Our customers load small machines and test stations by hand, and want to automate that work on the same benches, beside their people. We need a table-top, six-axis collaborative robot arm for them.

1. Volume: 600 arms a year.
2. It carries 3 kg at the tool flange and reaches 625 mm, from the shoulder axis to the centre of the last wrist joint with the arm straight. It returns to a taught point within ±0.03 mm.
3. Speed: at least 150°/s at base, shoulder and elbow, and 200°/s at the three wrist joints.
4. Each joint can turn at least 320° either way. The controller may stop it sooner where links or table are in the way.
5. Mass: 18 kg at most, so that one person can place it.
6. Table: four M8 bolts with ISO 7089 washers and two 6 mm dowels, all on a 120 mm circle. The foot and its socket stay within a 170 mm circle.
7. Tool face: ISO 9409-1-50-4-M6, with an eight-pin M8 connector beside it for 12 or 24 V at 0.8 A, four digital lines and two analogue inputs.
8. Our control box gives 48 V DC (150 W on average, 25 A for a moment), CAN, and a separate 48 V enable line that the stop button opens. Its lead ends in a six-pin M24 plug. No cable may run outside the arm.
9. The arm stops on contact with a person, within ISO/TS 15066. Without power it holds its load in any pose, and a fitter can free a joint by hand.
10. IP54, indoors, 0 to 45 °C.
11. The maker is a precision machine shop with bench assembly. Dedicated tooling must suit a few thousand parts a year, and assembly must need only hand tools and a small press.

The designer's answer:

**Loads and layout**

1. **Worst pose.** The arm lies level and the wrist is bent so that the flange stands furthest out: 266 + 256.5 + √(102.5² + 94²) = 662 mm from the shoulder axis. The load asks 3 × 9.81 × 0.662 = 19.5 N m. The arm beyond the shoulder, estimated at 10.8 kg with its centre at 0.34 m, asks 36 N m. The shoulder must hold about 55 N m, the elbow 27 and the first wrist joint 6.

2. **A strain wave reducer in every joint.** A planetary gearbox with 3 arcmin of backlash would let the flange move 0.58 mm at 0.66 m, far outside ±0.03 mm. The strain wave set has practically no backlash, is short, and has a hollow middle for the wires. With its circular spline as output, a 100:1 set gives 101:1.

3. **Three joint sizes.** One size for all would simplify stock, but the shoulder's joint weighs about 1.6 kg more than the wrist's. Three of them in the wrist bring the arm to 21 kg and add 1.6 × 9.81 × (0.52 + 0.52 + 0.63) = 26 N m at the shoulder, which then needs 81 N m from a 60 N m drive. So J1 and J2 are Ø98.5, J3 is Ø87 and J4 to J6 are Ø75.

4. **The elbow folds inward.** The upper arm stands 127 mm beside J1. With the forearm outboard, J5 would lie 127 + 110.5 + 102.5 = 340 mm from J1's plane. The load would then twist the upper arm with 3 × 9.81 × 0.213 = 6.3 N m. A cast bend brings the forearm back inboard, and J5 lies at 119 mm. The price is that a fully folded forearm would meet the base joint, so the controller stops the elbow first.

**What each axis needs and has**

| Axis | Static need | Rated / peak | Brake slips at | Speed |
|---|---|---|---|---|
| J1 | none | 60 / 107 N m | 77 N m | 178°/s |
| J2 | 55 | 60 / 107 | 77 | 178°/s |
| J3 | 27 | 33 / 70 | 43 | 178°/s |
| J4 | 6 | 11 / 28 | 19 | 237°/s |
| J5 | 3 | 11 / 28 | 19 | 237°/s |
| J6 | near none, load centred | 11 / 28 | 19 | 237°/s |

5. **Motors.** The large frameless motor gives 0.8 × 101 × 0.75 = 60.6 N m, rated as 60. At 178°/s it runs at 3,000 rpm with about 36 V of back-EMF, which leaves 12 V to drive current. In the wrist the reducer sets the rating, not the motor.

6. **Rotor.** The wave generator sits directly on the hollow shaft, so the shaft must run within 0.02 mm of the reducer's axis. Pilots with 0.01 mm of play do that. The front bearing is held both ways between shoulders and retaining rings; the rear one floats under a 20 N wave spring.

7. **Structure.** The most loaded lip is the Ø70/Ø64 one where the bend takes the forearm. At the elbow's 70 N m peak it sees 70,000 / 10,100 = 7 MPa before its screw holes. The eight M2.5 screws there carry 4 × 70 / (8 × 0.064) = 550 N each, if the spigot's fit takes nothing. Fatigue of the cast lip at its countersinks must be worked out before release.

**Holding without power**

8. **A pin with a slipping ring.** A pin that locks the rotor dead is small and needs no power to hold, but the reducer would not survive it. At full speed the load alone moves at 2 m/s and holds 6.3 J. To take that within 107 N m, the joint needs 3.4° of travel. So the pin catches a toothed ring clamped between two friction linings. Slip torque on J2 is 2 × 0.35 × 80 N × 13.5 mm = 0.76 N m, or 77 N m at the joint: above the arm's 55. With the gear's losses the joint slips at 102, only 5 below the reducer's peak. Friction above 0.35 × 107 / 102 = 0.37 would pass that peak, so each clutch's slip torque must be measured, and a weaker spring fitted where it is too high. A spring lifts the pin and a solenoid pushes it clear. With the cap off, so does a finger.

**Wires, sensing and stopping**

9. **Wires through the middle.** A tube with a 12 mm bore (10 in the wrist) runs from the output flange back through the rotor. Travel is limited, so there is no slip ring: a slack turn in the flange's cup takes up the rotation. The wires are tied on both sides of each joint, and no twist reaches a plug.

10. **Position.** A 20-bit absolute ring on that tube resolves 360° / 2²⁰, or 4 µm at 0.66 m. Its read head counts turns without power, so no hard stop is needed.

11. **Stop.** The enable line alone feeds solenoids and gate drivers. When it opens, the motors go dead and all six pins rise, whatever the firmware does. Contact is sensed from motor current.

**Shell**

12. **T-shaped housings, slanted caps.** Each housing has its motor along one axis and a port for a neighbouring link at right angles. The cap's rim slants by 14°: a level rim at the same centre height would cut into the port, and the low far side opens the drive board to the fitter. Links join by a spigot and radial countersunk screws under a rubber band, with one locating screw beside it.

**How it is made**

- Base, housings and bend: A356, gravity die cast on sand cores, then machined at the seats. The housings' core forms ledge, lugs, port and cable window together.
- Arm tubes: 6061, turned from tube with flared ends.
- Tool body, tool flange, motor housings, rear plates and carriers: 6061, turned; the carriers' legs are then milled.
- Output flanges: C45, turned, because a seal runs on them. Shafts and wire tubes: 42CrMo4, ground on their seats.
- Caps: PC-ABS, moulded with 2 mm walls and 1° of draft. Bands: moulded NBR. Sliding rings: turned acetal.
- Brake hubs and pins: 42CrMo4, turned. Brake springs: coiled. Brake rings, tie anchors, cable brackets and base cover: laser cut; the anchors are then bent. Gaskets: die-cut foam.
- Bought: reducers, motors, bearings, encoders, solenoids, seals, wave springs, linings, sockets and screws. The drive and tool boards are our own.

**Assembly**

1. Bond stator and magnets; fit bearings, rotor and rear plate.
2. Add reducer, brake and carrier; slide this module into the housing from its nose.
3. Fit seal, output flange and wire tube, then encoder ring, solenoid and board. Test the joint.
4. Build upward from the base. Thread each joint's wires while its cup is open, and lay the slack turn at the joint's zero. Stick the foam gasket on the base cover before it goes on. Bed the tool flange in sealing compound over its whole face, because its M6 holes run through to the joint.
5. At each coupling, drive the radial screws and pull on the band as the link goes on. Last, plug in, close the caps and calibrate.

For service, a cap gives access to board, plugs and brake solenoid. A joint comes off once its wires are unplugged and the bands and radial screws at both ends are out.

**Check against the brief**

- Payload: not shown yet. With the load's centre at the flange, the shoulder has only 5 N m in hand when stretched, on an estimated mass, and a gripper's overhang takes some of that. The arm must be weighed and heat in that pose tested; if the 60 N m fall short, J2 needs a stronger drive or the arm a lighter wrist.
- Reach: met, 266 + 256.5 + 102.5 = 625 mm.
- Repeatability: to be tested.
- Speed: 178 and 237°/s by calculation; to be tested under load.
- Travel: the joints themselves turn 360° either way, less where links or table are in the way. Whether the wires follow that far, and how long they last, is to be tested.
- Mass: met by estimate, 16 kg against 18.
- Table and foot: met; four 9 mm bolt holes and two 6 mm dowel holes lie on the 120 mm circle, and the socket's edge lies within a 152 mm circle, against 170.
- Tool face: met, Ø63 with a Ø31.5 recess, and four M6 holes and a 6 mm pin hole on 50 mm. Connector: its eight pins suffice for the supply and the six lines; the tool board's circuit is to be tested.
- Supply: the base has the six-pin M24 socket, rated at 25 A; peak estimated at 21 A; the 150 W average is to be tested. All wiring is inside.
- Contact limits: to be tested. Without torque sensors, gear friction can hide a light touch. At full speed the limits would be missed: the load alone brings 6.3 J, more than ISO/TS 15066 allows. Beside people the controller therefore caps the flange's speed, at the usual reduced speed of 0.25 m/s until tests have set the value; work there gets slower, at 0.25 / 0.66 = 0.38 rad/s or 22°/s for the stretched shoulder, and full speed needs a guard round the arm. Whether the customers can work with that is still to be asked of the buyer.
- Holding: met by calculation, as long as the linings' friction stays above 0.35 × 55 / 77 = 0.25 at the shoulder, the tightest joint. The pin may wait a quarter turn of the motor, 0.9° at the joint or 10 mm at the flange. After a power cut at full speed on the way down, the ring may slip much further; this needs a test. Gravity leaves it 77 − 55 = 22 N m to brake with, so, gear friction aside, the load's 6.3 J, the arm's own 10.8 × (0.34 × 3.1)² / 2 = 6.0 J at 3.1 rad/s and the rotor's 0.00009 × 313² / 2 = 4.4 J, its inertia estimated at 0.00009 kg m², carry the flange on by at least 16.7 / 22 × 0.66 = 0.50 m, and the guard must leave room for it. At the cap of 0.25 m/s the 16.7 J shrink to 16.7 × (0.25 / 2.05)² = 0.25 J. The fall while the pin waits adds up to 55 × 0.0157 = 0.86 J, so the ring then lets the flange go on by about 1.1 / 22 × 0.66 = 0.033 m. Whatever cap the tests set must keep this short for a person below.
- Freeing by hand: met, with the cap off and the arm held up.
- IP54 and 0 to 45 °C: to be tested. Laid on dry, the base cover and the tool flange would both let splashed water in. The cover therefore presses a 1.5 mm foam gasket to 1 mm in a rebate of the base, and still seats metal on metal at its screws, whose threadlocker closes their threads. Under the flange a soft gasket would let the tool tilt, so the flange is bedded in sealing compound, renewed whenever it comes off.
- Volume and tooling: suited to 600 a year, as each casting or moulding is needed 600 to 3,000 times; not costed. Assembly: met by the steps above, with screws, adhesive, ties, push-in rubber seals and metal press fits of 0.04 mm at most, all within hand tools and a small press.

design.py (build123d, millimetres) builds the pieces and their assembly, and ends with product, the parts list, where each made piece names the folder of its shop programs. Its other words: bodies: what moves as one, the first standing still; joins: how the copies of a body hold; joints: a tree, each at 0 in the pose drawn; stops: copies that meet at the end of a range; couples: gears, screws, belts and cables; followers: pushed along until they touch; springs: their two ends; cables: drawn only; order: each copy with the way it comes from, and how far; show: about six seconds of the product at work; stands: false if it is held, hung or bolted down; mounted: what a wall, door or bench holds; yearly: how many are made in a year; spec: the ratings, loads, sizes and flows of such a product; drives: what moves each axis; tools: tool points with their payload; tolerances: datums, sizes and fits that matter, by piece. Part 1 of 3:

FILE: design.py
"""REDS six-axis collaborative arm: 3 kg, 625 mm reach, three sizes of strain wave joint."""
import functools
import math
from collections import defaultdict
from dataclasses import dataclass

from build123d import *


# ---------------------------------------------------------------- axes and pose
SHOULDER_HEIGHT, UPPER_ARM, FOREARM = 157, 266, 256.5
SIDE_OFFSET, FLANGE_OFFSET = 119, 94
POSE = {"J1": 0, "J2": -45, "J3": 97.5, "J4": -37.5, "J5": 50, "J6": 90}
TRAVEL, RATIO, PAYLOAD = 360, 101, 3

# ---------------------------------------------------------------- screws and fits
PITCH = {2: 0.4, 2.5: 0.45, 3: 0.5, 6: 1}
CLEARANCE = {2: 2.2, 2.5: 2.7, 3: 3.4}
CSK_HEAD = {2.5: 5.6, 3: 6.72}
LEAD_IN, EDGE = 0.5, 0.3
SLIP, PRESS, BEARING_PRESS, GLUE = 0.04, 0.04, 0.01, 0.06  # on the diameter
PILOT = 0.01  # on the diameter: the reducer's pilot and the floating bearing rings, which keep the wave generator within 0.02 of the reducer's axis
BITE = 0.15  # how far rubber and spring washers are drawn into what they press on


@dataclass(frozen=True)
class Rear:
    """Brake, encoders and drive board behind a motor: one set for J1 to J3, one for the wrist"""
    name: str
    shaft_end: float
    shaft_bore: float
    tube_d: float
    tube_bore: float
    hub_d: float
    wheel_d: float
    encoder_d: float
    station: float  # radius of the brake pin and the read heads
    notch_r: float  # radius at which the cap posts pass the board
    plug_r: float  # radius at which the power wires from the tube enter their plug
    phase_wire: float
    bearing: tuple  # of the wire tube: number, bore, over the inner ring, outside, width

    ring_d = property(lambda r: r.hub_d + 8)
    leg_r = property(lambda r: r.station + 1.5)
    wall_r = property(lambda r: r.station - 1.5)
    carrier_r = property(lambda r: r.notch_r - 5)
    board_r = property(lambda r: r.notch_r - 0.5)
    tie_r = property(lambda r: r.plug_r - 4.5)


ARM = Rear("Arm", 19, 16, 15, 12, 23, 45, 39, 26, 36.5, 13.5, 1.8, (6702, 15, 16.8, 21, 4))
WRIST = Rear("Wrist", 16, 13, 12, 10, 20, 35, 29, 21, 30.5, 10.5, 1.4, (6701, 12, 13.8, 18, 4))


@dataclass(frozen=True)
class Size:
    """A joint: z along its axis toward the cap, x along the side port, the origin where the two cross."""
    name: str
    body_d: float
    port_d: float
    nose: float
    port: float
    rim: float
    top: float
    crown: float
    cap_angles: tuple
    cap_screw_r: float
    notch: float  # how far below the top the cap's screws seat
    lip: float
    gap: float
    lip_d: float
    seat_d: float
    seat: float
    cup_d: float
    screw: float
    screws: int
    frame: int
    reducer_d: float
    reducer: float
    spline_d: float
    spline: float
    flex_d: float
    brim_bore: float
    output_circle: float
    output_screws: int
    fixed_screws: int
    fixed_length: int
    flange: float
    stator_d: float
    stack: float
    air_d: float
    magnet_bore: float
    bearing: tuple  # number, bore, over the inner ring, outside, width
    wave_free: float  # free height of the wave spring that preloads the rotor's bearings
    clutch: tuple  # its wave spring: strip, and N as fitted
    rear: Rear

    nose_d = property(lambda s: s.port_d + 0.5)
    mouth = property(lambda s: s.port + s.lip)
    output = property(lambda s: s.nose + s.gap)
    spline_z = property(lambda s: 2 - s.nose)
    ring_z = property(lambda s: s.spline_z + s.spline + 1)
    brim_z = property(lambda s: s.spline_z + s.reducer)
    floor_z = property(lambda s: s.brim_z + s.flange)
    stack_z = property(lambda s: s.floor_z + 1.5 + WINDING)
    plate_z = property(lambda s: s.top - REAR_ROOM)
    lug_z = property(lambda s: s.top - LUG_BELOW)
    cap_post = property(lambda s: LUG_BELOW - s.notch - CAP_WALL)
    bore_ring_z = property(lambda s: s.floor_z - GROOVE_LAND - RETAINER)
    front_bearing_z = property(lambda s: s.bore_ring_z - s.bearing[4])
    rear_bearing_z = property(lambda s: s.plate_z - SHOULDER - WAVE_GAP - s.bearing[4])
    mouth_z = property(lambda s: s.spline_z - WEB - 1.5)  # of the wire tube
    fixed_circle = property(lambda s: s.reducer_d - 6)
    spline_o_ring = property(lambda s: (min(s.flex_d + 2, s.output_circle - 7), 1))  # bore and cord; both lie inside their screw circles
    brim_o_ring = property(lambda s: (s.fixed_circle - 11, 1.5))
    motor_d = property(lambda s: s.stator_d + 8)
    seal = property(lambda s: 3 if s.reducer_d - s.seat_d < 8 else 4)
    screw_z = property(lambda s: -CSK_HEAD[s.screw] / 2 - 0.35)


LARGE = Size("Large", body_d=98.5, port_d=97, nose=58, port=59, rim=41.5, top=66, crown=0, cap_angles=(45, 135, 225, 315), cap_screw_r=42,
             notch=5.5, lip=8.5, gap=1.5, lip_d=87, seat_d=80, seat=15.5, cup_d=69, screw=3, screws=12,
             frame=20, reducer_d=90, reducer=29, spline_d=70, spline=7.5, flex_d=52, brim_bore=70, output_circle=62, output_screws=12,
             fixed_screws=12, fixed_length=30, flange=4, stator_d=70, stack=22, air_d=43, magnet_bore=32, bearing=(6805, 25, 28.8, 37, 7),
             wave_free=4.2, clutch=(0.45, 80), rear=ARM)
MEDIUM = Size("Medium", body_d=87, port_d=85.5, nose=50, port=52.5, rim=37, top=62, crown=0, cap_angles=(60, 180, 300), cap_screw_r=ARM.notch_r,
              notch=5.5, lip=8.5, gap=1.5, lip_d=77, seat_d=70, seat=15.5, cup_d=60.5, screw=3, screws=10,
              frame=17, reducer_d=80, reducer=26.5, spline_d=60, spline=6.5, flex_d=44, brim_bore=60, output_circle=54, output_screws=8,
              fixed_screws=12, fixed_length=30, flange=5, stator_d=60, stack=15, air_d=38, magnet_bore=27, bearing=(6804, 20, 23.8, 32, 7),
              wave_free=3.1, clutch=(0.35, 45), rear=ARM)
SMALL = Size("Small", body_d=75, port_d=73, nose=44.5, port=49, rim=32, top=60, crown=2.5, cap_angles=(60, 180, 300), cap_screw_r=WRIST.notch_r,
             notch=3.5, lip=7, gap=2, lip_d=70, seat_d=64, seat=14, cup_d=53, screw=2.5, screws=8,
             frame=14, reducer_d=70, reducer=23.5, spline_d=50, spline=6, flex_d=36, brim_bore=48, output_circle=44, output_screws=8,
             fixed_screws=8, fixed_length=25, flange=3.5, stator_d=50, stack=12, air_d=31.5, magnet_bore=23, bearing=(6803, 17, 19.9, 26, 5),
             wave_free=2.3, clutch=(0.25, 22), rear=WRIST)

# ---------------------------------------------------------------- housings and caps
RIM_SLANT, STEP_SLANT, STEP_START, CROTCH_R = 14, 22, 3, 3
CAP_WALL, CAP_EDGE_R, CAP_DRAFT, BEAD, BEAD_HEIGHT, SKIRT = 2, 4, 1, 2, 4, 1.5
NOTCH_D = 9
LOCATING, LOCATING_BEHIND, CSK_SUNK = 2.5, 4, 0.1  # the locating screw lies behind the band; the others under it
WALL, LEDGE, STOCK, WINDOW, LUG_D, LUG, LUG_SPOT = 4, 12.5, 1.5, 28, 8, 6, 6.4
FIXED_TAP, FIXED_DRILL, LUG_BELOW, GASKET, GASKET_GAP, GASKET_WIDTH = 8, 10, 37.5, 3, 2, 3.3
SKIRT_PLAY, RING_PLAY, BAND_STRETCH, CLOCK_HOLE, CLOCK_DEPTH = 0.6, 0.3, 0.25, 3.2, 7

# ---------------------------------------------------------------- inside a joint; heights from the rear plate's top
WEB, SKIRT_HEIGHT, BRIM, WINDING, PLATE, PLATE_PILOT, REAR_ROOM = 5, 3, 2.4, 4, 4, 2, 46
PLATE_SCREW_ANGLES, PLATE_TAP, PLATE_DRILL, LEAD_HOLE, LEAD_SLOT = (30, 90, 150, 210, 270, 340), 5, 6.5, 7, 3  # the plate fits one way only
BRAKE_AT, TUBE_SIDE, LEADS_AT, LEG_ANGLES, POST_ANGLES = 120, 200, 232, (60, 180, 300), (152, 224, 325, 88)
SHOULDER, WAVE_GAP, TUBE_SEAL, SEAL_LEAD = 1.5, 1.5, 3, (0.4, 0.7)
WAVE_STRIP, WAVE_FORCE = 0.3, 20  # the rotor's wave spring: strip, and N as fitted
PLATE_PRESS = 0.01  # on the diameter of the rear plate's pilot; any tighter, it would close the floating bearing's seat and swell the motor housing
GROOVE_LAND, BORE_RING_WALL, SHAFT_RING_WALL = 1.7, 2.2, 1.7  # the retaining rings of the rotor's front bearing
O_RING_GROOVES = {1: (1.5, 0.75), 1.5: (2, 1.15)}  # by cord: width and depth, for a squeeze of a quarter and a fill of three quarters
# The slip clutch from the bottom up: retaining ring, wave spring, preload ring, lining, toothed ring, lining, the hub's flange
HUB_Z, RETAINER_Z, RETAINER, CLUTCH_GAP, PRELOAD, LINING, RING, HUB_FLANGE = 1.5, 2.2, 0.8, 2, 1, 1, 2, 2
GROOVE, GROOVE_WIDTH, HUB_FLAT, HUB_PLAY, TEETH, TOOTH_ROOT, TOOTH_TIP = 0.5, 0.9, 0.6, 0.2, 4, 7, 3.5
PRELOAD_Z = RETAINER_Z + RETAINER + CLUTCH_GAP
RING_Z = PRELOAD_Z + PRELOAD + LINING
SHAFT_TOP = RING_Z + RING + LINING + HUB_FLANGE
PIN_D, PIN_PLAY, PIN_FOOT, PIN_TOP, PIN_FILLET, COLLAR_D, COLLAR_Z, COLLAR, STROKE = 5, 0.06, -7, 18, 0.5, 11, 4, 2.3, 3
GUIDE_D, GUIDE, SPRING_WIRE, SPRING_D, SPRING_COILS, SPRING_FREE = 7, 4, 0.4, 6.8, 4, 9.5  # 1.4 N released, 0.6 N engaged
GUIDE_PRESS = 0.03  # on the diameter: the guide bush is s6 in a reamed H7 seat, and stays tight in hot aluminium
SOLENOID_D, SOLENOID, SOLENOID_THREAD, PLUNGER_D, PUSH_ROD = 14, 14, (6, 0.5), 6, 3
DECK_Z, DECK_TOP, LEG, LEG_SCREW_Z, LEG_DOWEL, DOWEL_ASIDE, COUNTERBORE = 16, 24, 16, 20, (2.5, 8), 5, 5
DOWEL_SLOT, DOWEL_ROOM = (3, LEG_DOWEL[0] + SLIP), LEG_DOWEL[1] / 2 + 1  # in the carrier: the slot's length and width, and the depth of hole and slot
TUBE_BEARING_Z, OUTPUT_RING_Z, TUBE_TOP, ENCODER, ENCODER_HUB, READING_GAP = 17, 22, 27, 1.5, 2.5, 0.4
HEAD, HEAD_CHIP, HEAD_WIDTH, HEAD_IN, HEAD_OUT, HEAD_PLAY, MOTOR_HEAD_SPAN, OUTPUT_HEAD_SPAN = 1, 1.1, 12, 10.5, 3, 0.25, 17, 7
POCKET_Z = OUTPUT_RING_Z - READING_GAP - HEAD_CHIP - HEAD
SET_SCREW_Z = (OUTPUT_RING_Z + ENCODER + TUBE_TOP) / 2
BOARD_Z, PCB, SPACER, SPACER_D, BOARD_NOTCH, HEAT_PAD = 26.5, 1.6, 3, 5, 14, (14, 11, 3)
BOARD_TOP = BOARD_Z + PCB
TIE_POST, TIE, TIE_WIDTH, BRACKET_WIDTH, STRAP, BUSH, BUSH_WALL, BUSH_LENGTH = 4, 2, 6.6, 7, 2.5, 0.8, 0.6, 5
ANCHOR_SHEET, ANCHOR_BEND, ANCHOR_WIDTH, ANCHOR_HEIGHT, ANCHOR_TOE, ANCHOR_HEEL, ANCHOR_INSET = 1, 1, 8, 13, 3, 4.4, 3.4  # toe, heel and the cup's wall from its screw
ANCHOR_TIE_Z, ANCHOR_BAR, ANCHOR_SLOT, TURN_STEP = 8.4, 4, 1.4, 63
ARM_WIRE, WRIST_WIRE, SIGNAL_WIRE, THIN_WIRE, BEND_RATIO = 2.4, 1.8, 2, 1.3, 3

# ---------------------------------------------------------------- base
FOOT_R, FOOT_HEIGHT, NECK_Z, BASE_BLEND, BASE_DRAFT = 70, 17, 79, 20, 1.5
BOLT_CIRCLE, BOLT_HOLE, PAD, SPOT_D, SPOT, SPOT_REACH = 120, 9, 10, 17, 1, 35  # four M8 bolts on ISO 7089 washers
POCKET_BACK, POCKET_WIDTH, POCKET_FLARE, POCKET_R, POCKET_BLEND = 52, 22, 16, 8, 1.5
SOCKET_Z, SOCKET_SEAT, SOCKET_END, SOCKET_D, SOCKET_HEX, SOCKET_THREAD = 24, 62, 74, 32, 28, (24, 1.5)
BASE_WALL, SOCKET_BOSS, OPENING_D, COVER_D, COVER, COVER_RECESS, COVER_CIRCLE = 5, 52, 84, 104, 2, 4, 96
COVER_GASKET, COVER_GASKET_GAP, COVER_REBATE_D = 1.5, 1, 91  # the rebate lies inside the screws, so the cover seats on metal round them
DOWEL_D, DOWEL_DEPTH, FOOT_EDGE = 6, 6, 0.5
BASE_MOUTH = SHOULDER_HEIGHT - LARGE.output

# ---------------------------------------------------------------- arm tubes and elbow bend
UPPER_D, FORE_D, FLARE_R, FLARE_LAND = 70.5, 63, 15, 0.8
UPPER_BORE, FORE_BORE = 60, 53
BEND_OUT = 50
BEND_IN = LARGE.mouth + LARGE.output + SMALL.mouth + SMALL.output - SIDE_OFFSET - MEDIUM.output - MEDIUM.lip
BEND_WALL, BEND_SECTIONS = 5, 9
UPPER_LENGTH = UPPER_ARM - LARGE.mouth - MEDIUM.mouth
FORE_LENGTH = FOREARM - BEND_OUT - SMALL.lip - SMALL.mouth

# ---------------------------------------------------------------- tool end, in the frame of J6
TOOL_END, TOOL_SEAM, CONNECTOR_Z, CONNECTOR_END, CONNECTOR_AT, CONNECTOR_THREAD = -86, -62, -71.5, 50.5, 90, (10, 0.75)
CONNECTOR_D, CONNECTOR_HEX, CONNECTOR_SPOT = 8, 11, 13
FLANGE_D, FLANGE_CIRCLE, RECESS_D, RECESS, FLANGE_PIN = 63, 50, 31.5, 10, 6  # ISO 9409-1-50-4-M6
TOOL_FLOOR, TOOL_ROOM_D, TOOL_PILOT, TOOL_SCREWS, TOOL_SCREW_AT, TOOL_TAP, TOOL_DRILL = 6, 62, 40, 4, 22.5, 5, 6.2
TOOL_POST, TOOL_POST_ANGLES, TOOL_BOARD_D, TOOL_NOTCH = 5, (50, 170, 270), 58, (16, 14)
TOOL_STUD, TOOL_POST_TAP, TOOL_POST_DRILL, TOOL_DOWEL = 3, 3.8, 4.6, (4, 10)
TOOL_SLOT = (5, TOOL_DOWEL[0] + SLIP)  # radial: the pilot centres the flange, and the dowel only clocks it
TOOL_BOARD_Z = TOOL_END + TOOL_FLOOR + TOOL_POST

DOWN, UP = (Align.CENTER, Align.CENTER, Align.MAX), (Align.CENTER, Align.CENTER, Align.MIN)
sin, cos, tan = (lambda a, f=f: f(math.radians(a)) for f in (math.sin, math.cos, math.tan))


# ================================================================ sketches and features that many pieces share
def section(*corners):
    """Half section for a revolve about z. A corner is (r, z), (r, z, chamfer) or (r, z, "R", radius)."""
    with BuildSketch() as outline:
        Polygon(*dict.fromkeys(c[:2] for c in corners), align=None)
        for r, z, *how in (c for c in corners if len(c) > 2):
            corner = outline.vertices().sort_by_distance((r, z, 0))[0]
            fillet(corner, how[1]) if how[0] == "R" else chamfer(corner, how[0])
    return Plane.XZ * outline.face()


def ring_section(bore, outside, z0, z1):
    return section((bore / 2, z0), (outside / 2, z0), (outside / 2, z1), (bore / 2, z1))


def sink(d, depth):
    """A flat-bottomed hole from the current places downward."""
    Cylinder(d / 2, depth, align=DOWN, mode=Mode.SUBTRACT)


def tapped(size, depth, drilled):
    sink(size, depth)
    sink(size - PITCH[size], drilled)


def polar(r, angle, z=0):
    return Rot(0, 0, angle) * Pos(r, 0, z)


def circle_of(d, count, z=0, start=0):
    return [polar(d / 2, start + 360 * k / count, z) for k in range(count)]


def radial(r, angle, z):
    """A place on a round face, its z pointing outward."""
    return polar(r, angle, z) * Rot(0, 90, 0)


FLIP = Rot(180, 0, 0)


# A coupling: a spigot in a lipped seat, countersunk screws round it under the band, and one locating screw.
# Its frame lies in the seat's mouth, z outward and x toward the locating screw.
def port_mouth(s):
    return Plane((s.mouth, 0, 0), x_dir=(0, 0, 1), z_dir=(1, 0, 0)).location


def coupling_screws(s, r=None):
    return [radial(r or s.lip_d / 2 - CSK_SUNK, 360 * (k + 0.5) / s.screws, s.screw_z) for k in range(s.screws)]


def locating_screw(s, r=None):
    return radial(r or s.port_d / 2 - CSK_SUNK, 0, -s.lip - LOCATING_BEHIND)


def cut_seat(s, mouth):
    revolve(mouth * section((0, 0), (s.seat_d / 2 + LEAD_IN, 0), (s.seat_d / 2, -LEAD_IN), (s.seat_d / 2, -s.seat), (0, -s.seat)),
            Axis(mouth), mode=Mode.SUBTRACT)
    for places, d, outside in ((coupling_screws(s, s.lip_d / 2 + 0.1), s.screw, s.lip_d), ([locating_screw(s, s.port_d / 2 + 0.1)], LOCATING, s.port_d)):
        with Locations([mouth * at for at in places]):
            CounterSinkHole(CLEARANCE[d] / 2, CSK_HEAD[d] / 2 + CSK_SUNK + 0.1, (outside - s.seat_d) / 2 + 0.5, 90)


def spigot_holes(s, mouth):
    return [(mouth * at, s.screw) for at in coupling_screws(s, s.seat_d / 2)] + [(mouth * locating_screw(s, s.seat_d / 2), LOCATING)]


def tap_spigot(s, mouth, bore):
    for size in {s.screw, LOCATING}:
        with Locations([at for at, d in spigot_holes(s, mouth) if d == size]):
            sink(size, (s.seat_d - bore) / 2 + 0.5)


# ================================================================ T housings
def rim_plane(s, above=0):
    return Plane((0, 0, s.rim), x_dir=(cos(RIM_SLANT), 0, sin(RIM_SLANT)), z_dir=(-sin(RIM_SLANT), 0, cos(RIM_SLANT))).offset(above)


def blended_tee(s, d, beyond):
    with BuildPart() as tee:
        with Locations((0, 0, -s.nose - beyond)):
            Cylinder(d / 2, s.nose + beyond + s.top, rotation=(0, 0, 180), align=UP)
        with BuildSketch(Plane((0, 0, 0), x_dir=(0, 0, -1), z_dir=(1, 0, 0))):
            Circle(s.port_d / 2)
        extrude(amount=s.port)
        fillet(tee.edges().filter_by(GeomType.BSPLINE), CROTCH_R)
    return tee.part


@functools.cache
def housing_skin(s, stock=0):
    """The outside: barrel, port and lip, with the slanted step to the slimmer nose and the slanted rim."""
    step = Plane((-s.body_d / 2, 0, STEP_START - s.nose), z_dir=(-sin(STEP_SLANT), 0, cos(STEP_SLANT)))
    barrel = blended_tee(s, s.body_d, stock).split(step, Keep.TOP)
    nose = blended_tee(s, s.nose_d, stock).split(step, Keep.BOTTOM)
    with BuildPart() as skin:
        add([barrel, nose])
        split(bisect_by=rim_plane(s, stock), keep=Keep.BOTTOM)
        with BuildSketch(Plane.YZ.offset(s.port)):
            Circle(s.lip_d / 2 + stock)
        extrude(amount=s.lip + stock)
    return skin.part


@functools.cache
def housing_room(s, beyond=1):
    """What the sand core leaves: the barrel with its ledge and lugs, the port, and the cable window between"""
    inner, ledge = s.body_d / 2 - WALL, s.floor_z + LEDGE
    port_r = s.seat_d / 2 - 2 * STOCK
    with BuildPart() as port:
        with BuildSketch(Plane.YZ):
            Circle(port_r)
        extrude(amount=s.mouth + beyond)
        Cylinder(s.body_d / 2 + 1, 2 * s.top, mode=Mode.SUBTRACT)
        fillet(port.edges().filter_by(GeomType.BSPLINE), 2)
    with BuildPart() as room:
        revolve(section((0, -s.nose - beyond), (s.reducer_d / 2 - STOCK, -s.nose - beyond), (s.reducer_d / 2 - STOCK, s.floor_z - STOCK, "R", 1.5),
                        (s.motor_d / 2 - STOCK, s.floor_z - STOCK), (s.motor_d / 2 - STOCK, ledge), (inner, ledge, "R", 2),
                        (inner, s.top + beyond), (0, s.top + beyond)), Axis.Z)
        with BuildSketch(Plane.XY.offset(s.lug_z - LUG)):
            with Locations([polar(s.cap_screw_r + LUG_D / 2, a) for a in s.cap_angles]):
                SlotCenterToCenter(LUG_D, LUG_D)
        extrude(amount=LUG + 1, mode=Mode.SUBTRACT)
        with BuildSketch(Plane.YZ.offset(s.motor_d / 2 - 6)):
            with Locations((0, (ledge + 3 + port_r - 4) / 2)):
                RectangleRounded(WINDOW, port_r - 4 - ledge - 3, 8)
        extrude(amount=s.mouth - s.seat - s.motor_d / 2 + 6)
        add(port.part)
    return room.part


def housing(s):
    with BuildPart() as piece:
        add(housing_skin(s))
        add(housing_room(s), mode=Mode.SUBTRACT)
        # seats of the seal and the reducer, and of the motor housing
        revolve(section((0, -s.nose), (s.reducer_d / 2 + LEAD_IN, -s.nose), (s.reducer_d / 2, LEAD_IN - s.nose), (s.reducer_d / 2, s.floor_z),
                        (s.motor_d / 2 + LEAD_IN, s.floor_z), (s.motor_d / 2, s.floor_z + LEAD_IN), (s.motor_d / 2, s.floor_z + LEDGE + 1),
                        (0, s.floor_z + LEDGE + 1)), Axis.Z, mode=Mode.SUBTRACT)
        with Locations([at * FLIP for at in fixed_screws(s, s.floor_z)]):
            tapped(3, FIXED_TAP, FIXED_DRILL)
        with Locations([at * FLIP for at in module_screws(s, s.floor_z)]):
            sink(CLOCK_HOLE, CLOCK_DEPTH)
        # spot faces and threads for the cap's posts
        with Locations([polar(s.cap_screw_r, a, s.lug_z) for a in s.cap_angles]):
            Cylinder(LUG_SPOT / 2, s.cap_post, align=UP, mode=Mode.SUBTRACT)
            sink(3, LUG)
        cut_seat(s, port_mouth(s))
    return piece.part


def make_large_housing():
    return housing(LARGE)


def make_medium_housing():
    return housing(MEDIUM)


def make_small_housing():
    return housing(SMALL)


# ================================================================ caps
def cap_radius(s, z):
    return s.body_d / 2 - 1.25 - (z - s.rim) * tan(CAP_DRAFT)


def cap_section(s, wall):
    """The cap's body, or its inside; the wrist's cap has a raised centre."""
    low, top, edge = s.rim - s.body_d * tan(RIM_SLANT), s.top - wall, s.top - s.crown - wall
    r = cap_radius(s, edge) - wall
    raised = [(r - CAP_EDGE_R - 0.5, edge), (r - CAP_EDGE_R - 1.5, top)] if s.crown else []
    return section((0, low), (cap_radius(s, low) - wall, low), (r, edge, "R", CAP_EDGE_R - wall), *raised, (0, top))


def slanted_disc(s, r, low, high, draft):
    """A drafted disc on the joint's axis between two planes parallel to the rim."""
    reach = s.top - s.rim
    with BuildPart() as disc:
        with Locations((0, 0, s.rim)):
            Cone(r + reach * tan(draft), r - reach * tan(draft), 2 * reach, rotation=(0, 0, 180))
        split(bisect_by=rim_plane(s, low), keep=Keep.TOP)
        split(bisect_by=rim_plane(s, high), keep=Keep.BOTTOM)
    return disc.part


def notch(s, angle, wall):
    """The pocket of a cap screw, open to the rim, or the bulge that it makes inside."""
    with BuildPart() as pocket:
        with BuildSketch(Plane(polar(s.cap_screw_r + NOTCH_D, angle, s.top - s.notch - wall))):
            SlotCenterToCenter(2 * NOTCH_D, NOTCH_D + 2 * wall)
        extrude(amount=s.notch + wall + 1, taper=-3)
    return pocket.part


@functools.cache
def cap_skin(s):
    bead = slanted_disc(s, s.body_d / 2 + BEAD, -SKIRT, BEAD_HEIGHT, CAP_DRAFT)
    bead = bead.fillet(2, bead.faces().sort_by(Axis.Z)[-1].edges())
    pockets = [notch(s, a, 0) for a in s.cap_angles]
    with BuildPart() as skin:
        revolve(cap_section(s, 0), Axis.Z)
        split(bisect_by=rim_plane(s), keep=Keep.TOP)
        add(bead)
        add(pockets, mode=Mode.SUBTRACT)
    return skin.part


@functools.cache
def cap_room(s):
    """The inside, with the ledge that presses the gasket and the screw holes"""
    skirt = slanted_disc(s, s.body_d / 2 + SKIRT_PLAY, -SKIRT - 1, GASKET_GAP, 0.5)
    bulges = [notch(s, a, CAP_WALL) for a in s.cap_angles]
    with BuildPart() as room:
        revolve(cap_section(s, CAP_WALL), Axis.Z)
        add(bulges, mode=Mode.SUBTRACT)
        add(skirt)
        with Locations([polar(s.cap_screw_r, a, s.top - s.notch) for a in s.cap_angles]):
            Cylinder(CLEARANCE[3] / 2, CAP_WALL, align=DOWN)
    return room.part


def cap(s):
    with BuildPart() as piece:
        add(cap_skin(s))
        add(cap_room(s), mode=Mode.SUBTRACT)
    return piece.part


def make_large_cap():
    return cap(LARGE)


def make_medium_cap():
    return cap(MEDIUM)


def make_small_cap():
    return cap(SMALL)


def gasket_radii(s):
    return s.body_d / 2 - 0.1, s.body_d / 2 - 0.1 - GASKET_WIDTH


def gasket(s):  # self-adhesive closed-cell foam on the cap's ledge, squeezed by a third
    with BuildPart() as piece:
        with BuildSketch():
            for r, mode in zip(gasket_radii(s), (Mode.ADD, Mode.SUBTRACT)):
                Ellipse(r / cos(RIM_SLANT), r, mode=mode)
        extrude(amount=GASKET)
    return piece.part


def make_large_gasket():
    return gasket(LARGE)


def make_medium_gasket():
    return gasket(MEDIUM)


def make_small_gasket():
    return gasket(SMALL)


# ================================================================ seam bands and sliding rings, in a coupling's frame
def band(s, tapered=False):
    r, inner = s.port_d / 2 + 0.25, s.lip_d / 2 - BAND_STRETCH
    end = [(r, 3 - s.lip, "R", 2), (inner + 1, 0)] if tapered else [(r, 0, "R", LEAD_IN)]
    with BuildPart() as piece:
        revolve(section((inner, -s.lip), (r, -s.lip, "R", LEAD_IN), *end, (inner, 0)), Axis.Z)
    return piece.part


def make_large_band():
    return band(LARGE)


def make_medium_band():
    return band(MEDIUM)


def make_small_band():
    return band(SMALL)


def make_large_collar():
    return band(LARGE, tapered=True)


def make_medium_collar():
    return band(MEDIUM, tapered=True)


def sliding_ring(s):
    bore, r, top = s.seat_d / 2 + 0.1, s.port_d / 2, s.gap - RING_PLAY
    with BuildPart() as piece:
        revolve(section((bore, 0), (r, 0), (r, top, EDGE), (bore, top, EDGE)), Axis.Z)
    return piece.part


def make_large_sliding_ring():
    return sliding_ring(LARGE)


def make_medium_sliding_ring():
    return sliding_ring(MEDIUM)


def make_small_sliding_ring():
    return sliding_ring(SMALL)


# ================================================================ base
BASE_SEAT = Plane((0, 0, BASE_MOUTH), x_dir=(0, 1, 0), z_dir=(0, 0, 1)).location
SOCKET_PLACE = radial(SOCKET_SEAT, 0, SOCKET_Z)


def bolt_pocket(angle, wall):
    """The scallop over a foot bolt, or the bulge that it makes inside."""
    back, half, reach = POCKET_BACK - wall, POCKET_WIDTH / 2 + wall * 0.7, 30
    with BuildPart() as pocket:
        with BuildSketch(Plane(polar(0, angle, PAD - wall))) as plan:
            Polygon((back, -half), (back + reach, -half - reach * tan(POCKET_FLARE)), (back + reach, half + reach * tan(POCKET_FLARE)), (back, half), align=None)
            fillet(plan.vertices().group_by(Axis.X)[0], POCKET_R + wall)
        extrude(amount=NECK_Z - PAD + wall, taper=-1)
    return pocket.part


@functools.cache
def base_skin(stock=0):
    s, shoulder = LARGE, BASE_MOUTH - LARGE.lip
    pockets = [bolt_pocket(45 + 90 * k, 0) for k in range(4)]
    with BuildPart() as skin:
        revolve(section((0, -stock), (FOOT_R + stock * tan(BASE_DRAFT), -stock), (FOOT_R - FOOT_HEIGHT * tan(BASE_DRAFT), FOOT_HEIGHT, "R", BASE_BLEND),
                        (s.port_d / 2 + (shoulder - NECK_Z) * tan(BASE_DRAFT), NECK_Z, "R", BASE_BLEND),
                        (s.port_d / 2 - stock * tan(BASE_DRAFT), shoulder + stock), (s.lip_d / 2 + 1.5 * stock, shoulder + stock),
                        (s.lip_d / 2 + stock, BASE_MOUTH + stock), (0, BASE_MOUTH + stock)), Axis.Z)
        add(pockets, mode=Mode.SUBTRACT)
        flank = skin.faces().filter_by(lambda f: f.bounding_box().size.X > s.port_d)
        fillet(flank.edges().filter_by(lambda e: e.bounding_box().size.X < FOOT_R / 2 and min(abs(e.center().X), abs(e.center().Y)) > POCKET_WIDTH), POCKET_BLEND)
    return skin.part


@functools.cache
def base_room(beyond=1):
    neck, opening = LARGE.seat_d / 2 - 2 * STOCK, OPENING_D / 2 - STOCK
    bulges = [bolt_pocket(45 + 90 * k, BASE_WALL) for k in range(4)]
    with BuildPart() as room:
        revolve(section((0, -beyond), (opening, -beyond), (opening, PAD + 2), (FOOT_R - BASE_WALL - 0.5, PAD + 2, "R", 3),
                        (LARGE.port_d / 2 - BASE_WALL + 1, NECK_Z - 6, "R", 3), (neck, NECK_Z - 1), (neck, BASE_MOUTH + beyond), (0, BASE_MOUTH + beyond)), Axis.Z)
        add(bulges, mode=Mode.SUBTRACT)
        with BuildSketch(Plane.YZ.offset(SOCKET_BOSS)):
            with Locations((0, SOCKET_Z - 10)):
                SlotCenterToCenter(20, SOCKET_D + 10, rotation=90)
        extrude(amount=FOOT_R - SOCKET_BOSS, mode=Mode.SUBTRACT)
    return room.part


def cover_screws(z):
    return [at * FLIP for at in circle_of(COVER_CIRCLE, 4, z, 22.5)]


def dowel_holes():
    return [at * FLIP for at in circle_of(BOLT_CIRCLE, 2, 0, 90)]


def make_base():
    with BuildPart() as piece:
        add(base_skin())
        add(base_room(), mode=Mode.SUBTRACT)
        chamfer(piece.faces().sort_by(Axis.Z)[0].outer_wire().edges(), FOOT_EDGE)
        with Locations(FLIP):
            sink(COVER_D, COVER_RECESS)
            sink(COVER_REBATE_D, COVER_RECESS + COVER_GASKET_GAP)
            sink(OPENING_D, PAD + 3)
        with Locations(cover_screws(COVER_RECESS)):
            sink(3, PAD + 2 - COVER_RECESS)
        with Locations(dowel_holes()):
            sink(DOWEL_D, DOWEL_DEPTH)
        with Locations(circle_of(BOLT_CIRCLE, 4, PAD, 45)):
            Cylinder(SPOT_D / 2, SPOT_REACH, align=UP, mode=Mode.SUBTRACT)
            sink(SPOT_D, SPOT)
            sink(BOLT_HOLE, PAD)
        with Locations(radial(FOOT_R + 1, 0, SOCKET_Z)):
            sink(SOCKET_D + 1, FOOT_R + 1 - SOCKET_SEAT)
            sink(SOCKET_THREAD[0], FOOT_R + 1 - SOCKET_BOSS)
        cut_seat(LARGE, BASE_SEAT)
    return piece.part


def make_base_cover():
    with BuildPart() as piece:
        Cylinder(COVER_D / 2 - 0.3, COVER, align=UP)
        with Locations(cover_screws(0)):
            sink(CLEARANCE[3], COVER)
    return piece.part


def make_cover_gasket():  # self-adhesive closed-cell foam on the cover, squeezed by a third in the base's rebate
    outside = COVER_REBATE_D - 0.2
    with BuildPart() as piece:
        revolve(ring_section(outside - 2 * GASKET_WIDTH, outside, 0, COVER_GASKET), Axis.Z)
    return piece.part


# ================================================================ arm tubes and elbow bend
def tube_mouths(length):
    return Location(), Pos(0, 0, length) * FLIP


def flare(s, d):
    """How far a tube's flare rises to its flange, and over what length."""
    rise = s.lip_d / 2 + 1 - d / 2
    return rise, math.sqrt(FLARE_R**2 - (FLARE_R - rise) ** 2)


def arm_tube(d, bore, length, first, second):
    """A tube along z that flares to a spigot at each end; the first seat's mouth lies at z = 0."""
    with BuildPart() as piece:
        revolve(ring_section(bore, d, 0, length), Axis.Z)
        for s, mouth in zip((first, second), tube_mouths(length)):
            rise, run = flare(s, d)
            flange, spigot, end = d / 2 + rise, (s.seat_d - SLIP) / 2, LEAD_IN - s.seat
            with BuildSketch(Plane.XZ, mode=Mode.PRIVATE) as end_section:
                with BuildLine():
                    Polyline((d / 2, FLARE_LAND + run), (bore / 2, FLARE_LAND + run), (bore / 2, end + LEAD_IN), (bore / 2 + LEAD_IN, end),
                             (spigot - LEAD_IN, end), (spigot, end + LEAD_IN), (spigot, 0), (flange, 0), (flange, FLARE_LAND))
                    RadiusArc((flange, FLARE_LAND), (d / 2, FLARE_LAND + run), FLARE_R)
                make_face()
            revolve(mouth * end_section.sketch, Axis.Z)
            tap_spigot(s, mouth, bore)
    return piece.part


def make_upper_arm():
    return arm_tube(UPPER_D, UPPER_BORE, UPPER_LENGTH, LARGE, MEDIUM)


def make_forearm():
    return arm_tube(FORE_D, FORE_BORE, FORE_LENGTH, SMALL, SMALL)


# The bend's origin lies where J3 (its z) and the forearm (its x) cross.
BEND_SEATS = ((MEDIUM, Plane((0, 0, BEND_IN + MEDIUM.lip), x_dir=(-1, 0, 0), z_dir=(0, 0, 1)).location),
              (SMALL, Plane((BEND_OUT + SMALL.lip, 0, 0), x_dir=(0, 0, -1), z_dir=(1, 0, 0)).location))


def bend_sections(inside):
    """Circles that fan round the bend's throat, from the size of J3 to the size of the wrist."""
    circles = []
    for k in range(BEND_SECTIONS):
        angle = 90 * k / (BEND_SECTIONS - 1)
        mix = lambda a, b: a + (b - a) * sin(angle) ** 2
        d, reach = mix(MEDIUM.port_d, SMALL.port_d), mix(BEND_OUT, BEND_IN)
        if inside:
            seat = mix(MEDIUM.seat_d, SMALL.seat_d) - 4 * STOCK
            d = seat + (d - 2 * BEND_WALL - seat) * sin(2 * angle) ** 2
        centre = (BEND_OUT - reach * cos(angle), 0, BEND_IN - reach * sin(angle))
        circles.append(Face(Wire.make_circle(d / 2, Plane(centre, x_dir=(cos(angle), 0, sin(angle)), z_dir=(sin(angle), 0, -cos(angle))))))
    return circles


@functools.cache
def bend_skin(stock=0):
    circles = bend_sections(False)
    with BuildPart() as skin:
        loft(circles)
        for s, mouth in BEND_SEATS:
            with Locations(mouth * Pos(0, 0, stock)):
                Cylinder(s.lip_d / 2 + stock, s.lip + stock, align=DOWN)
    return skin.part


@functools.cache
def bend_room(beyond=1):
    circles = bend_sections(True)
    with BuildPart() as room:
        loft(circles)
        for s, mouth in BEND_SEATS:
            with Locations(mouth * Pos(0, 0, beyond)):
                Cylinder(s.seat_d / 2 - STOCK, s.seat - STOCK + beyond, align=DOWN)
    return room.part


def make_elbow_bend():
    with BuildPart() as piece:
        add(bend_skin())
        add(bend_room(), mode=Mode.SUBTRACT)
        for s, mouth in BEND_SEATS:
            cut_seat(s, mouth)
    return piece.part


# ================================================================ tool end
TOOL_SEAT = Pos(0, 0, -SMALL.output)
CONNECTOR_PLACE = radial(SMALL.nose_d / 2 - 0.75, CONNECTOR_AT, CONNECTOR_Z)


def tool_screws(z):
    return circle_of(FLANGE_CIRCLE, TOOL_SCREWS, z, TOOL_SCREW_AT)


def tool_posts(z):
    return [polar(FLANGE_CIRCLE / 2, a, z) for a in TOOL_POST_ANGLES]


def tool_dowel(z):
    return polar(FLANGE_CIRCLE / 2, 0, z)


def make_tool_body():
    s, floor = SMALL, TOOL_END + TOOL_FLOOR
    r, mouth = s.nose_d / 2, -s.output
    with BuildPart() as piece:
        revolve(section((TOOL_PILOT / 2, TOOL_END, LEAD_IN), (r, TOOL_END, 1), (r, TOOL_SEAM - EDGE), (r - EDGE, TOOL_SEAM - EDGE), (r - EDGE, TOOL_SEAM + EDGE),
                        (r, TOOL_SEAM + EDGE), (r, mouth - s.lip), (s.lip_d / 2, mouth - s.lip), (s.lip_d / 2, mouth), (TOOL_ROOM_D / 2, mouth),
                        (TOOL_ROOM_D / 2, floor), (TOOL_PILOT / 2, floor)), Axis.Z)
        cut_seat(s, TOOL_SEAT)
        with Locations(tool_screws(floor)):
            sink(CLEARANCE[3], TOOL_FLOOR)
        with Locations(tool_posts(floor)):
            tapped(2.5, TOOL_POST_TAP, TOOL_POST_DRILL)
        with BuildSketch(Plane(tool_dowel(TOOL_END))):
            SlotOverall(*TOOL_SLOT)
        extrude(amount=TOOL_FLOOR, mode=Mode.SUBTRACT)
        with Locations(CONNECTOR_PLACE):
            Cylinder(CONNECTOR_SPOT / 2, 2, align=UP, mode=Mode.SUBTRACT)
            sink(CONNECTOR_THREAD[0], 8)
    return piece.part


def flange_holes(z):
    return circle_of(FLANGE_CIRCLE, 4, z, 45)


def make_tool_flange():
    face, pilot = -FLANGE_OFFSET, (TOOL_PILOT - SLIP) / 2
    with BuildPart() as piece:
        revolve(section((0, face + RECESS), (RECESS_D / 2, face + RECESS), (RECESS_D / 2, face, LEAD_IN), (FLANGE_D / 2, face, LEAD_IN), (FLANGE_D / 2, TOOL_END),
                        (pilot, TOOL_END), (pilot, TOOL_END + TOOL_FLOOR - 1, LEAD_IN), (0, TOOL_END + TOOL_FLOOR - 1)), Axis.Z)
        with Locations(flange_holes(TOOL_END)):
            sink(6, TOOL_END - face)
        with Locations(polar(FLANGE_CIRCLE / 2, CONNECTOR_AT, TOOL_END)):
            sink(FLANGE_PIN, TOOL_END - face)
        with Locations(tool_screws(TOOL_END)):
            tapped(3, TOOL_TAP, TOOL_DRILL)
        with Locations(tool_dowel(TOOL_END)):
            sink(TOOL_DOWEL[0], TOOL_DOWEL[1] / 2)
    return piece.part


# ================================================================ output flange, wire tube, motor
def fixed_screws(s, z):
    return circle_of(s.fixed_circle, s.fixed_screws, z, 180 / s.fixed_screws)


def module_screws(s, z):
    """Two screws that hold the reducer on the motor on the bench; their tips enter the housing in one position only."""
    return [polar(s.fixed_circle / 2, a, z) for a in (90, 270 - 360 / s.fixed_screws)]


def output_screws(s, z):
    return circle_of(s.output_circle, s.output_screws, z)


def plate_screws(s, z):
    return [polar(s.stator_d / 2 + 2, a, z) for a in PLATE_SCREW_ANGLES]


def leg_screws(rear, z=0):
    return [polar(rear.leg_r, a, z) for a in LEG_ANGLES]


def leg_dowels(rear, z=0):
    return [at * Pos(0, DOWEL_ASIDE) for at in leg_screws(rear, z)[::2]]


def dowel_slot(rear):
    """The second dowel's place, x toward the first: the carrier's round hole sets its position, and this slot only its angle"""
    first, second = (at.position for at in leg_dowels(rear))
    return Plane(second, x_dir=first - second, z_dir=(0, 0, 1)).location


def head_screws(rear, span, z=0):
    return [Pos(rear.station, side * span / 2, z) for side in (-1, 1)]


def board_posts(rear, z=0):
    """The first two also carry the cable bracket."""
    return [polar(rear.station + 1, a, z) for a in POST_ANGLES]


def anchor_screws(s, z):
    """Between two of the output screws, outside the O-ring. J1 stands half a turn round on its flange, and takes the second."""
    return circle_of(s.cup_d - 2 * ANCHOR_INSET, 2, z, -180 / s.output_screws)


def o_ring_groove(bore, cord):
    """Inner and outer diameter, and depth, of a groove in a face; the grease presses the ring against its outer wall."""
    width, depth = O_RING_GROOVES[cord]
    return bore + 2 * cord - 2 * width, bore + 2 * cord, depth


def output_flange_section(s):
    r, end, web, hole = (s.seat_d - SLIP) / 2, -s.output - s.seat, s.spline_z - WEB, s.rear.tube_d / 2 + 0.5
    return section((hole, web, LEAD_IN), (s.cup_d / 2, web), (s.cup_d / 2, end, LEAD_IN), (r, end, LEAD_IN), (r, s.spline_z + SKIRT_HEIGHT, LEAD_IN),
                   (s.spline_d / 2, s.spline_z + SKIRT_HEIGHT, LEAD_IN), (s.spline_d / 2, s.spline_z), (hole, s.spline_z))


def output_flange(s):
    inner, outer, depth = o_ring_groove(*s.spline_o_ring)
    with BuildPart() as piece:
        revolve(output_flange_section(s), Axis.Z)
        revolve(ring_section(inner, outer, s.spline_z - depth, s.spline_z), Axis.Z, mode=Mode.SUBTRACT)
        with Locations(output_screws(s, s.spline_z)):
            sink(CLEARANCE[3], WEB)
        with Locations(anchor_screws(s, s.spline_z)):
            sink(2.5, WEB)
        tap_spigot(s, Pos(0, 0, -s.output), s.cup_d)
    return piece.part


def make_large_output_flange():
    return output_flange(LARGE)


def make_medium_output_flange():
    return output_flange(MEDIUM)


def make_small_output_flange():
    return output_flange(SMALL)


def wire_tube(s):  # hardened and ground for its seal and its bearing; its end tapers to pass the seal's lip
    bore, r, web, top = s.rear.tube_bore / 2, (s.rear.tube_d - PILOT) / 2, s.spline_z - WEB, s.plate_z + TUBE_TOP
    seat, head = (s.rear.tube_d + 1 + PRESS) / 2, s.rear.tube_d / 2 + 1.75
    with BuildPart() as piece:
        revolve(section((bore, s.mouth_z, EDGE), (head, s.mouth_z, EDGE), (head, web), (seat, web), (seat, s.spline_z - LEAD_IN), (r, s.spline_z),
                        (r, top - SEAL_LEAD[1]), (r - SEAL_LEAD[0], top), (bore, top, EDGE)), Axis.Z)
    return piece.part


def make_large_wire_tube():
    return wire_tube(LARGE)


def make_medium_wire_tube():
    return wire_tube(MEDIUM)


def make_small_wire_tube():
    return wire_tube(SMALL)


def motor_housing_section(s):
    seat, stator, r = (s.bearing[3] - BEARING_PRESS) / 2, s.stator_d / 2, (s.motor_d - SLIP) / 2
    front, top, pilot, flange = s.front_bearing_z - 1.5, s.plate_z - PLATE, (s.brim_bore - PILOT) / 2, s.reducer_d / 2 - 0.1
    return section((seat - 1.5, front), (seat + 2.5, front, LEAD_IN), (seat + 2.5, s.brim_z - 1.5), (pilot, s.brim_z - 1.5, EDGE), (pilot, s.brim_z),
                   (flange, s.brim_z), (flange, s.floor_z, LEAD_IN), (r, s.floor_z), (r, top, EDGE), (stator, top, EDGE), (stator, s.stack_z),
                   (stator - 1, s.stack_z), (stator - 1, s.floor_z), (seat, s.floor_z, LEAD_IN), (seat, s.front_bearing_z), (seat - 1.5, s.front_bearing_z))


# The front bearing locates the rotor both ways: each of its rings lies between a shoulder and a retaining ring, so the wave generator's thrust,
# 107 N at most, needs no press fit. The retaining rings are picked by thickness to leave 0.05 of play at most; with the bearing's own 0.1
# the motor's encoder keeps half of its gap.
def bore_groove(s):
    """Diameter and lower wall."""
    return s.bearing[3] + 2 * GROOVE, s.bore_ring_z + RETAINER - GROOVE_WIDTH


def shaft_groove(s):
    return s.bearing[1] - 2 * GROOVE, s.front_bearing_z - RETAINER


def motor_housing(s):
    top, (groove_d, groove_z), (inner, outer, depth) = s.plate_z - PLATE, bore_groove(s), o_ring_groove(*s.brim_o_ring)
    with BuildPart() as piece:
        revolve(motor_housing_section(s), Axis.Z)
        revolve(ring_section(s.bearing[1], groove_d, groove_z, groove_z + GROOVE_WIDTH), Axis.Z, mode=Mode.SUBTRACT)
        revolve(ring_section(inner, outer, s.brim_z, s.brim_z + depth), Axis.Z, mode=Mode.SUBTRACT)
        with Locations(fixed_screws(s, s.floor_z)):
            sink(3.2, s.flange)
        with Locations(module_screws(s, s.floor_z)):
            sink(3, s.flange)
        with Locations(plate_screws(s, top)):
            tapped(2, PLATE_TAP, PLATE_DRILL)
    return piece.part


def make_large_motor_housing():
    return motor_housing(LARGE)


def make_medium_motor_housing():
    return motor_housing(MEDIUM)


def make_small_motor_housing():
    return motor_housing(SMALL)


def rotor_shaft_section(s):
    bore, end, journal = s.rear.shaft_bore / 2, (s.rear.shaft_end + PRESS) / 2, (s.bearing[1] + BEARING_PRESS) / 2
    shoulder, magnet = s.bearing[2] / 2 - 0.2, (s.magnet_bore - GLUE) / 2
    front, cam, step_z, top = s.spline_z + 4, s.spline_z + 12, s.plate_z + HUB_Z - 0.5, s.plate_z + SHAFT_TOP
    lead, low, high = max(end, journal - LEAD_IN), s.front_bearing_z + s.bearing[4], s.rear_bearing_z
    return section((bore, front, EDGE), (end, front, EDGE), (end, cam), (lead, cam), (journal, cam + LEAD_IN), (journal, low), (shoulder, low),
                   (shoulder, s.stack_z - 2), (magnet + 1, s.stack_z - 2), (magnet + 1, s.stack_z), (magnet, s.stack_z), (magnet, s.stack_z + s.stack, LEAD_IN),
                   (shoulder, s.stack_z + s.stack), (shoulder, high), (journal, high), (journal, step_z - LEAD_IN), (lead, step_z), (end, step_z),
                   (end, top, EDGE), (bore, top, EDGE))


def rotor_shaft(s):
    groove_d, groove_z = shaft_groove(s)
    with BuildPart() as piece:
        revolve(rotor_shaft_section(s), Axis.Z)
        revolve(ring_section(groove_d, s.bearing[3], groove_z, groove_z + GROOVE_WIDTH), Axis.Z, mode=Mode.SUBTRACT)
    return piece.part


def make_large_rotor_shaft():
    return rotor_shaft(LARGE)


def make_medium_rotor_shaft():
    return rotor_shaft(MEDIUM)


def make_small_rotor_shaft():
    return rotor_shaft(SMALL)


def rear_plate(s):  # its top is z = 0; its screws draw the short pilot home, without play
    seat, pilot, r = (s.bearing[3] + PILOT) / 2, (s.stator_d + PLATE_PRESS) / 2, s.motor_d / 2 - 0.05
    low, boss = -PLATE - PLATE_PILOT, s.rear_bearing_z - s.plate_z
    with BuildPart() as piece:
        revolve(section((seat - 1.5, 0), (r, 0, LEAD_IN), (r, -PLATE), (pilot, -PLATE), (pilot, low, EDGE), (seat + 2, low), (seat + 2, boss), (seat, boss, LEAD_IN),
                        (seat, -SHOULDER), (seat - 1.5, -SHOULDER)), Axis.Z)
        with Locations(plate_screws(s, 0)):
            sink(CLEARANCE[2], PLATE)
        with Locations(leg_screws(s.rear)):
            sink(2.5, -low)
        with Locations(leg_dowels(s.rear)):
            sink(LEG_DOWEL[0], LEG_DOWEL[1] / 2)
        with Locations(polar(s.rear.station, BRAKE_AT)):
            sink(GUIDE_D, GUIDE)
            sink(PIN_D + 0.5, -low)
        # the motor's leads are laid in through the slot with their plugs on
        with Locations(polar(s.rear.leg_r, LEADS_AT)):
            sink(LEAD_HOLE, -low)
            Box(r, LEAD_SLOT, -low, align=(Align.MIN, Align.CENTER, Align.MAX), mode=Mode.SUBTRACT)
    return piece.part


def make_large_rear_plate():
    return rear_plate(LARGE)


def make_medium_rear_plate():
    return rear_plate(MEDIUM)


def make_small_rear_plate():
    return rear_plate(SMALL)

# ================================================================ pin brake and encoder carrier; z = 0 is the rear plate's top
# Two linings at a friction of 0.35 let the toothed ring slip at 0.76 N m on J1 and J2, 0.43 on J3 and 0.19 on the wrist. At the joint that is
# 77, 43 and 19 N m, or with the gear's losses 102, 58 and 25: more than the stretched arm asks, and less than the reducers' peaks.
def brake_hub(rear):  # pressed on until its lip meets the shaft's end
    bore, lip, r, flange, top = rear.shaft_end / 2, rear.shaft_bore / 2 + 0.25, rear.hub_d / 2, SHAFT_TOP - HUB_FLANGE, SHAFT_TOP + ENCODER
    with BuildPart() as piece:
        revolve(section((bore, HUB_Z, EDGE), (r, HUB_Z, EDGE), (r, flange), (rear.ring_d / 2, flange), (rear.ring_d / 2, SHAFT_TOP, EDGE), (r, SHAFT_TOP),
                        (r, top, EDGE), (lip, top), (lip, SHAFT_TOP), (bore, SHAFT_TOP)), Axis.Z)
        revolve(ring_section(rear.hub_d - 2 * GROOVE, rear.ring_d, RETAINER_Z, RETAINER_Z + GROOVE_WIDTH), Axis.Z, mode=Mode.SUBTRACT)
        with Locations(circle_of(rear.hub_d - 2 * HUB_FLAT, 2)):
            Box(2 * HUB_FLAT, rear.hub_d, RING_Z - LINING / 2, align=(Align.MIN, Align.CENTER, Align.MIN), mode=Mode.SUBTRACT)
    return piece.part


def preload_ring(rear):  # keyed by the hub's flats
    with BuildSketch() as bore:
        Circle((rear.hub_d + HUB_PLAY) / 2)
        Rectangle(rear.hub_d + HUB_PLAY - 2 * HUB_FLAT, rear.ring_d, mode=Mode.INTERSECT)
    with BuildPart() as piece:
        with BuildSketch(Plane.XY.offset(PRELOAD_Z)):
            Circle(rear.ring_d / 2)
            add(bore.sketch, mode=Mode.SUBTRACT)
        extrude(amount=PRELOAD)
    return piece.part


def toothed_ring(rear):  # all that the pin has to stop dead, 0.09 J at full speed; it is drawn with a gap toward the pin
    root, tip = rear.ring_d / 2 - 1, rear.wheel_d / 2
    with BuildPart() as piece:
        with BuildSketch(Plane.XY.offset(RING_Z)) as outline:
            Circle(rear.ring_d / 2)
            with PolarLocations(0, TEETH, BRAKE_AT + 180 / TEETH):
                Polygon((root, -TOOTH_ROOT / 2), (tip, -TOOTH_TIP / 2), (tip, TOOTH_TIP / 2), (root, TOOTH_ROOT / 2), align=None)
            Circle(tip, mode=Mode.INTERSECT)
            fillet([v for v in outline.vertices() if math.hypot(v.X, v.Y) < root + 1.5], 1.5)
            Circle((rear.hub_d + HUB_PLAY) / 2, mode=Mode.SUBTRACT)
        extrude(amount=RING)
    return piece.part


def make_arm_brake_hub():
    return brake_hub(ARM)


def make_wrist_brake_hub():
    return brake_hub(WRIST)


def make_arm_preload_ring():
    return preload_ring(ARM)


def make_wrist_preload_ring():
    return preload_ring(WRIST)


def make_arm_toothed_ring():
    return toothed_ring(ARM)


def make_wrist_toothed_ring():
    return toothed_ring(WRIST)


def make_brake_pin():  # drawn pushed clear of the teeth
    stem, r, top = (PIN_D - PIN_PLAY) / 2, COLLAR_D / 2, COLLAR_Z + COLLAR
    with BuildPart() as piece:
        revolve(section((0, PIN_FOOT), (stem, PIN_FOOT, EDGE), (stem, COLLAR_Z, "R", PIN_FILLET), (r, COLLAR_Z), (r, top, EDGE / 2),
                        (stem, top, "R", PIN_FILLET), (stem, PIN_TOP, EDGE), (0, PIN_TOP)), Axis.Z)
    return piece.part


# The spring lifts pin and plunger, 8 g, with eight times their weight. The solenoid pushes 2 N at the open gap, and 1.2 N with its coil at 100 C:
# twice what the spring asks there. It holds with 3 N when as hot. The drive backs the tooth off the collar before it frees the pin.
def make_brake_spring():
    with BuildPart() as piece:
        revolve(ring_section(SPRING_D - 2 * SPRING_WIRE, SPRING_D, 0, COLLAR_Z), Axis.Z)
    return piece.part


def carrier_section(rear):
    seat, recess, top = (rear.bearing[3] - BEARING_PRESS) / 2, rear.encoder_d / 2 + 1, TUBE_BEARING_Z + rear.bearing[4]
    return section((rear.wall_r, 0), (rear.carrier_r, 0), (rear.carrier_r, DECK_TOP, LEAD_IN), (recess, DECK_TOP), (recess, top), (seat, top, EDGE),
                   (seat, TUBE_BEARING_Z), (seat - 0.8, TUBE_BEARING_Z), (seat - 0.8, DECK_Z), (rear.wall_r, DECK_Z))


def carrier(rear):
    """A deck on three legs, two of them dowelled. It holds the wire tube's bearing, both read heads, the brake pin's upper guide and the solenoid,
    and leads the drive board's heat to the motor housing"""
    r, inner = rear.carrier_r, rear.station - HEAD_IN - HEAD_PLAY
    with BuildPart() as piece:
        revolve(carrier_section(rear), Axis.Z)
        with BuildSketch():
            Circle(r + 1)
            with Locations([polar(r, a) for a in LEG_ANGLES]):
                Rectangle(r, LEG, mode=Mode.SUBTRACT)
        extrude(amount=DECK_Z, mode=Mode.SUBTRACT)
        with BuildSketch(Plane.XY.offset(POCKET_Z)):
            with Locations((inner + r / 2, 0)):
                RectangleRounded(r, HEAD_WIDTH + 2 * HEAD_PLAY, 2)
        extrude(amount=DECK_TOP - POCKET_Z, mode=Mode.SUBTRACT)
        with Locations(leg_screws(rear, DECK_TOP)):
            sink(COUNTERBORE, DECK_TOP - LEG_SCREW_Z)
            sink(CLEARANCE[2.5], DECK_TOP)
        with Locations(leg_dowels(rear)[0] * FLIP):
            sink(LEG_DOWEL[0], DOWEL_ROOM)
        with BuildSketch(Plane(dowel_slot(rear))):
            SlotOverall(*DOWEL_SLOT)
        extrude(amount=DOWEL_ROOM, mode=Mode.SUBTRACT)
        with Locations(polar(rear.station, BRAKE_AT, DECK_Z) * FLIP):
            sink(GUIDE_D, GUIDE)
            sink(SOLENOID_THREAD[0], DECK_TOP - DECK_Z)
        with Locations(*head_screws(rear, MOTOR_HEAD_SPAN, DECK_TOP), *head_screws(rear, OUTPUT_HEAD_SPAN, DECK_TOP)):
            sink(2, DECK_TOP - DECK_Z)
        with Locations(board_posts(rear, DECK_TOP)):
            sink(SPACER_D + 0.2, DECK_TOP + SPACER - BOARD_Z)
            sink(2.5, DECK_TOP - DECK_Z)
    return piece.part


def make_arm_carrier():
    return carrier(ARM)


def make_wrist_carrier():
    return carrier(WRIST)


# ================================================================ boards, their sockets and the cable bracket
@dataclass(frozen=True)
class Socket:
    """A keyed socket with its plug"""
    what: str
    poles: int
    pitch: float
    width: float
    depth: float
    height: float
    grams: float
    plug: tuple = ()  # width and length, where it enters from the side

    pins = property(lambda s: s.depth - 1.5)  # behind the plug's wire end


SOCKETS = {"Arm power plug": Socket("XT30PW socket with keyed plug, 15 A steady, 30 A peak", 2, 5, 13.4, 21.5, 5.2, 2.5, (10.2, 7)),
           "Arm motor plug": Socket("MR30PW socket with keyed plug, 3 poles, 15 A steady, 30 A peak", 3, 3.5, 15.5, 21.5, 5.2, 3, (12.2, 7)),
           "Wrist power plug": Socket("Micro-Fit 3.0 socket with keyed, latching plug, 2 poles, 10.5 A", 2, 3, 9.7, 19.5, 5.6, 1.2, (6.9, 9)),
           "Wrist motor plug": Socket("Nano-Fit socket with keyed, latching plug, 3 poles, 6.5 A", 3, 2.5, 8.5, 19.5, 5.2, 1.2, (7.8, 7.5)),
           **{f"Latching plug {n}": Socket(f"JST GH top-entry socket with keyed plug, {n} poles", n, 1.25, 3.25 + 1.25 * n, 4.3, 7.3, 0.3) for n in (2, 3, 4)},
           "Latching plug 8": Socket("JST GH side-entry socket with keyed plug, 8 poles", 8, 1.25, 13.3, 6.5, 4.3, 0.4, (11.3, 2)),
           "Thermistor plug": Socket("JST SH top-entry socket with keyed plug, 2 poles", 2, 1, 4, 2.9, 6.3, 0.1)}
# The larger holes for their pins or pegs: diameter, number, and how far before the pins
SOCKET_HOLES = {"Arm power plug": (1.9, 2, 0), "Arm motor plug": (1.9, 3, 0), "Wrist power plug": (3, 1, 4.32), "Wrist motor plug": (1.7, 2, 7.18)}
# x, y and angle of a side plug's wire end, x pointing out of it, or of an upright socket's middle: on the arm's board, and on the wrist's.
# The port's power plug lies along the wall, and draws out 16 even in the elbow's bore
SOCKET_PLACES = {"port power": ("{} power plug", (26.3, 5.2, 300), (27.5, 2, 300)), "motor": ("{} motor plug", (-17, -28, 185), (-15.5, -23, 190)),
                 "port signal": ("Latching plug 3", (19.6, 1, 30), (15, 3, 0)), "tube signal": ("Latching plug 3", (-28, 3, 0), (-22.6, 3.8, 340)),
                 "brake": ("Latching plug 2", (8, 27, 90), (10, 19, 45)), "thermistor": ("Thermistor plug", (2.5, -15, 90), (-15.6, 1, 20)),
                 "motor encoder": ("Latching plug 4", (19, -8, 90), (20, -5.5, 90)), "output encoder": ("Latching plug 4", (12.4, 8.2, 30), (5, 14, 45))}


def on_board(x, y, angle):
    return Pos(x, y) * Rot(0, 0, angle)


def drive_sockets(rear):
    return {"tube power": (f"{rear.name} power plug", polar(rear.plug_r, TUBE_SIDE) * Rot(0, 0, 180)),
            **{key: (kind.format(rear.name), on_board(*places[rear is WRIST])) for key, (kind, *places) in SOCKET_PLACES.items()}}
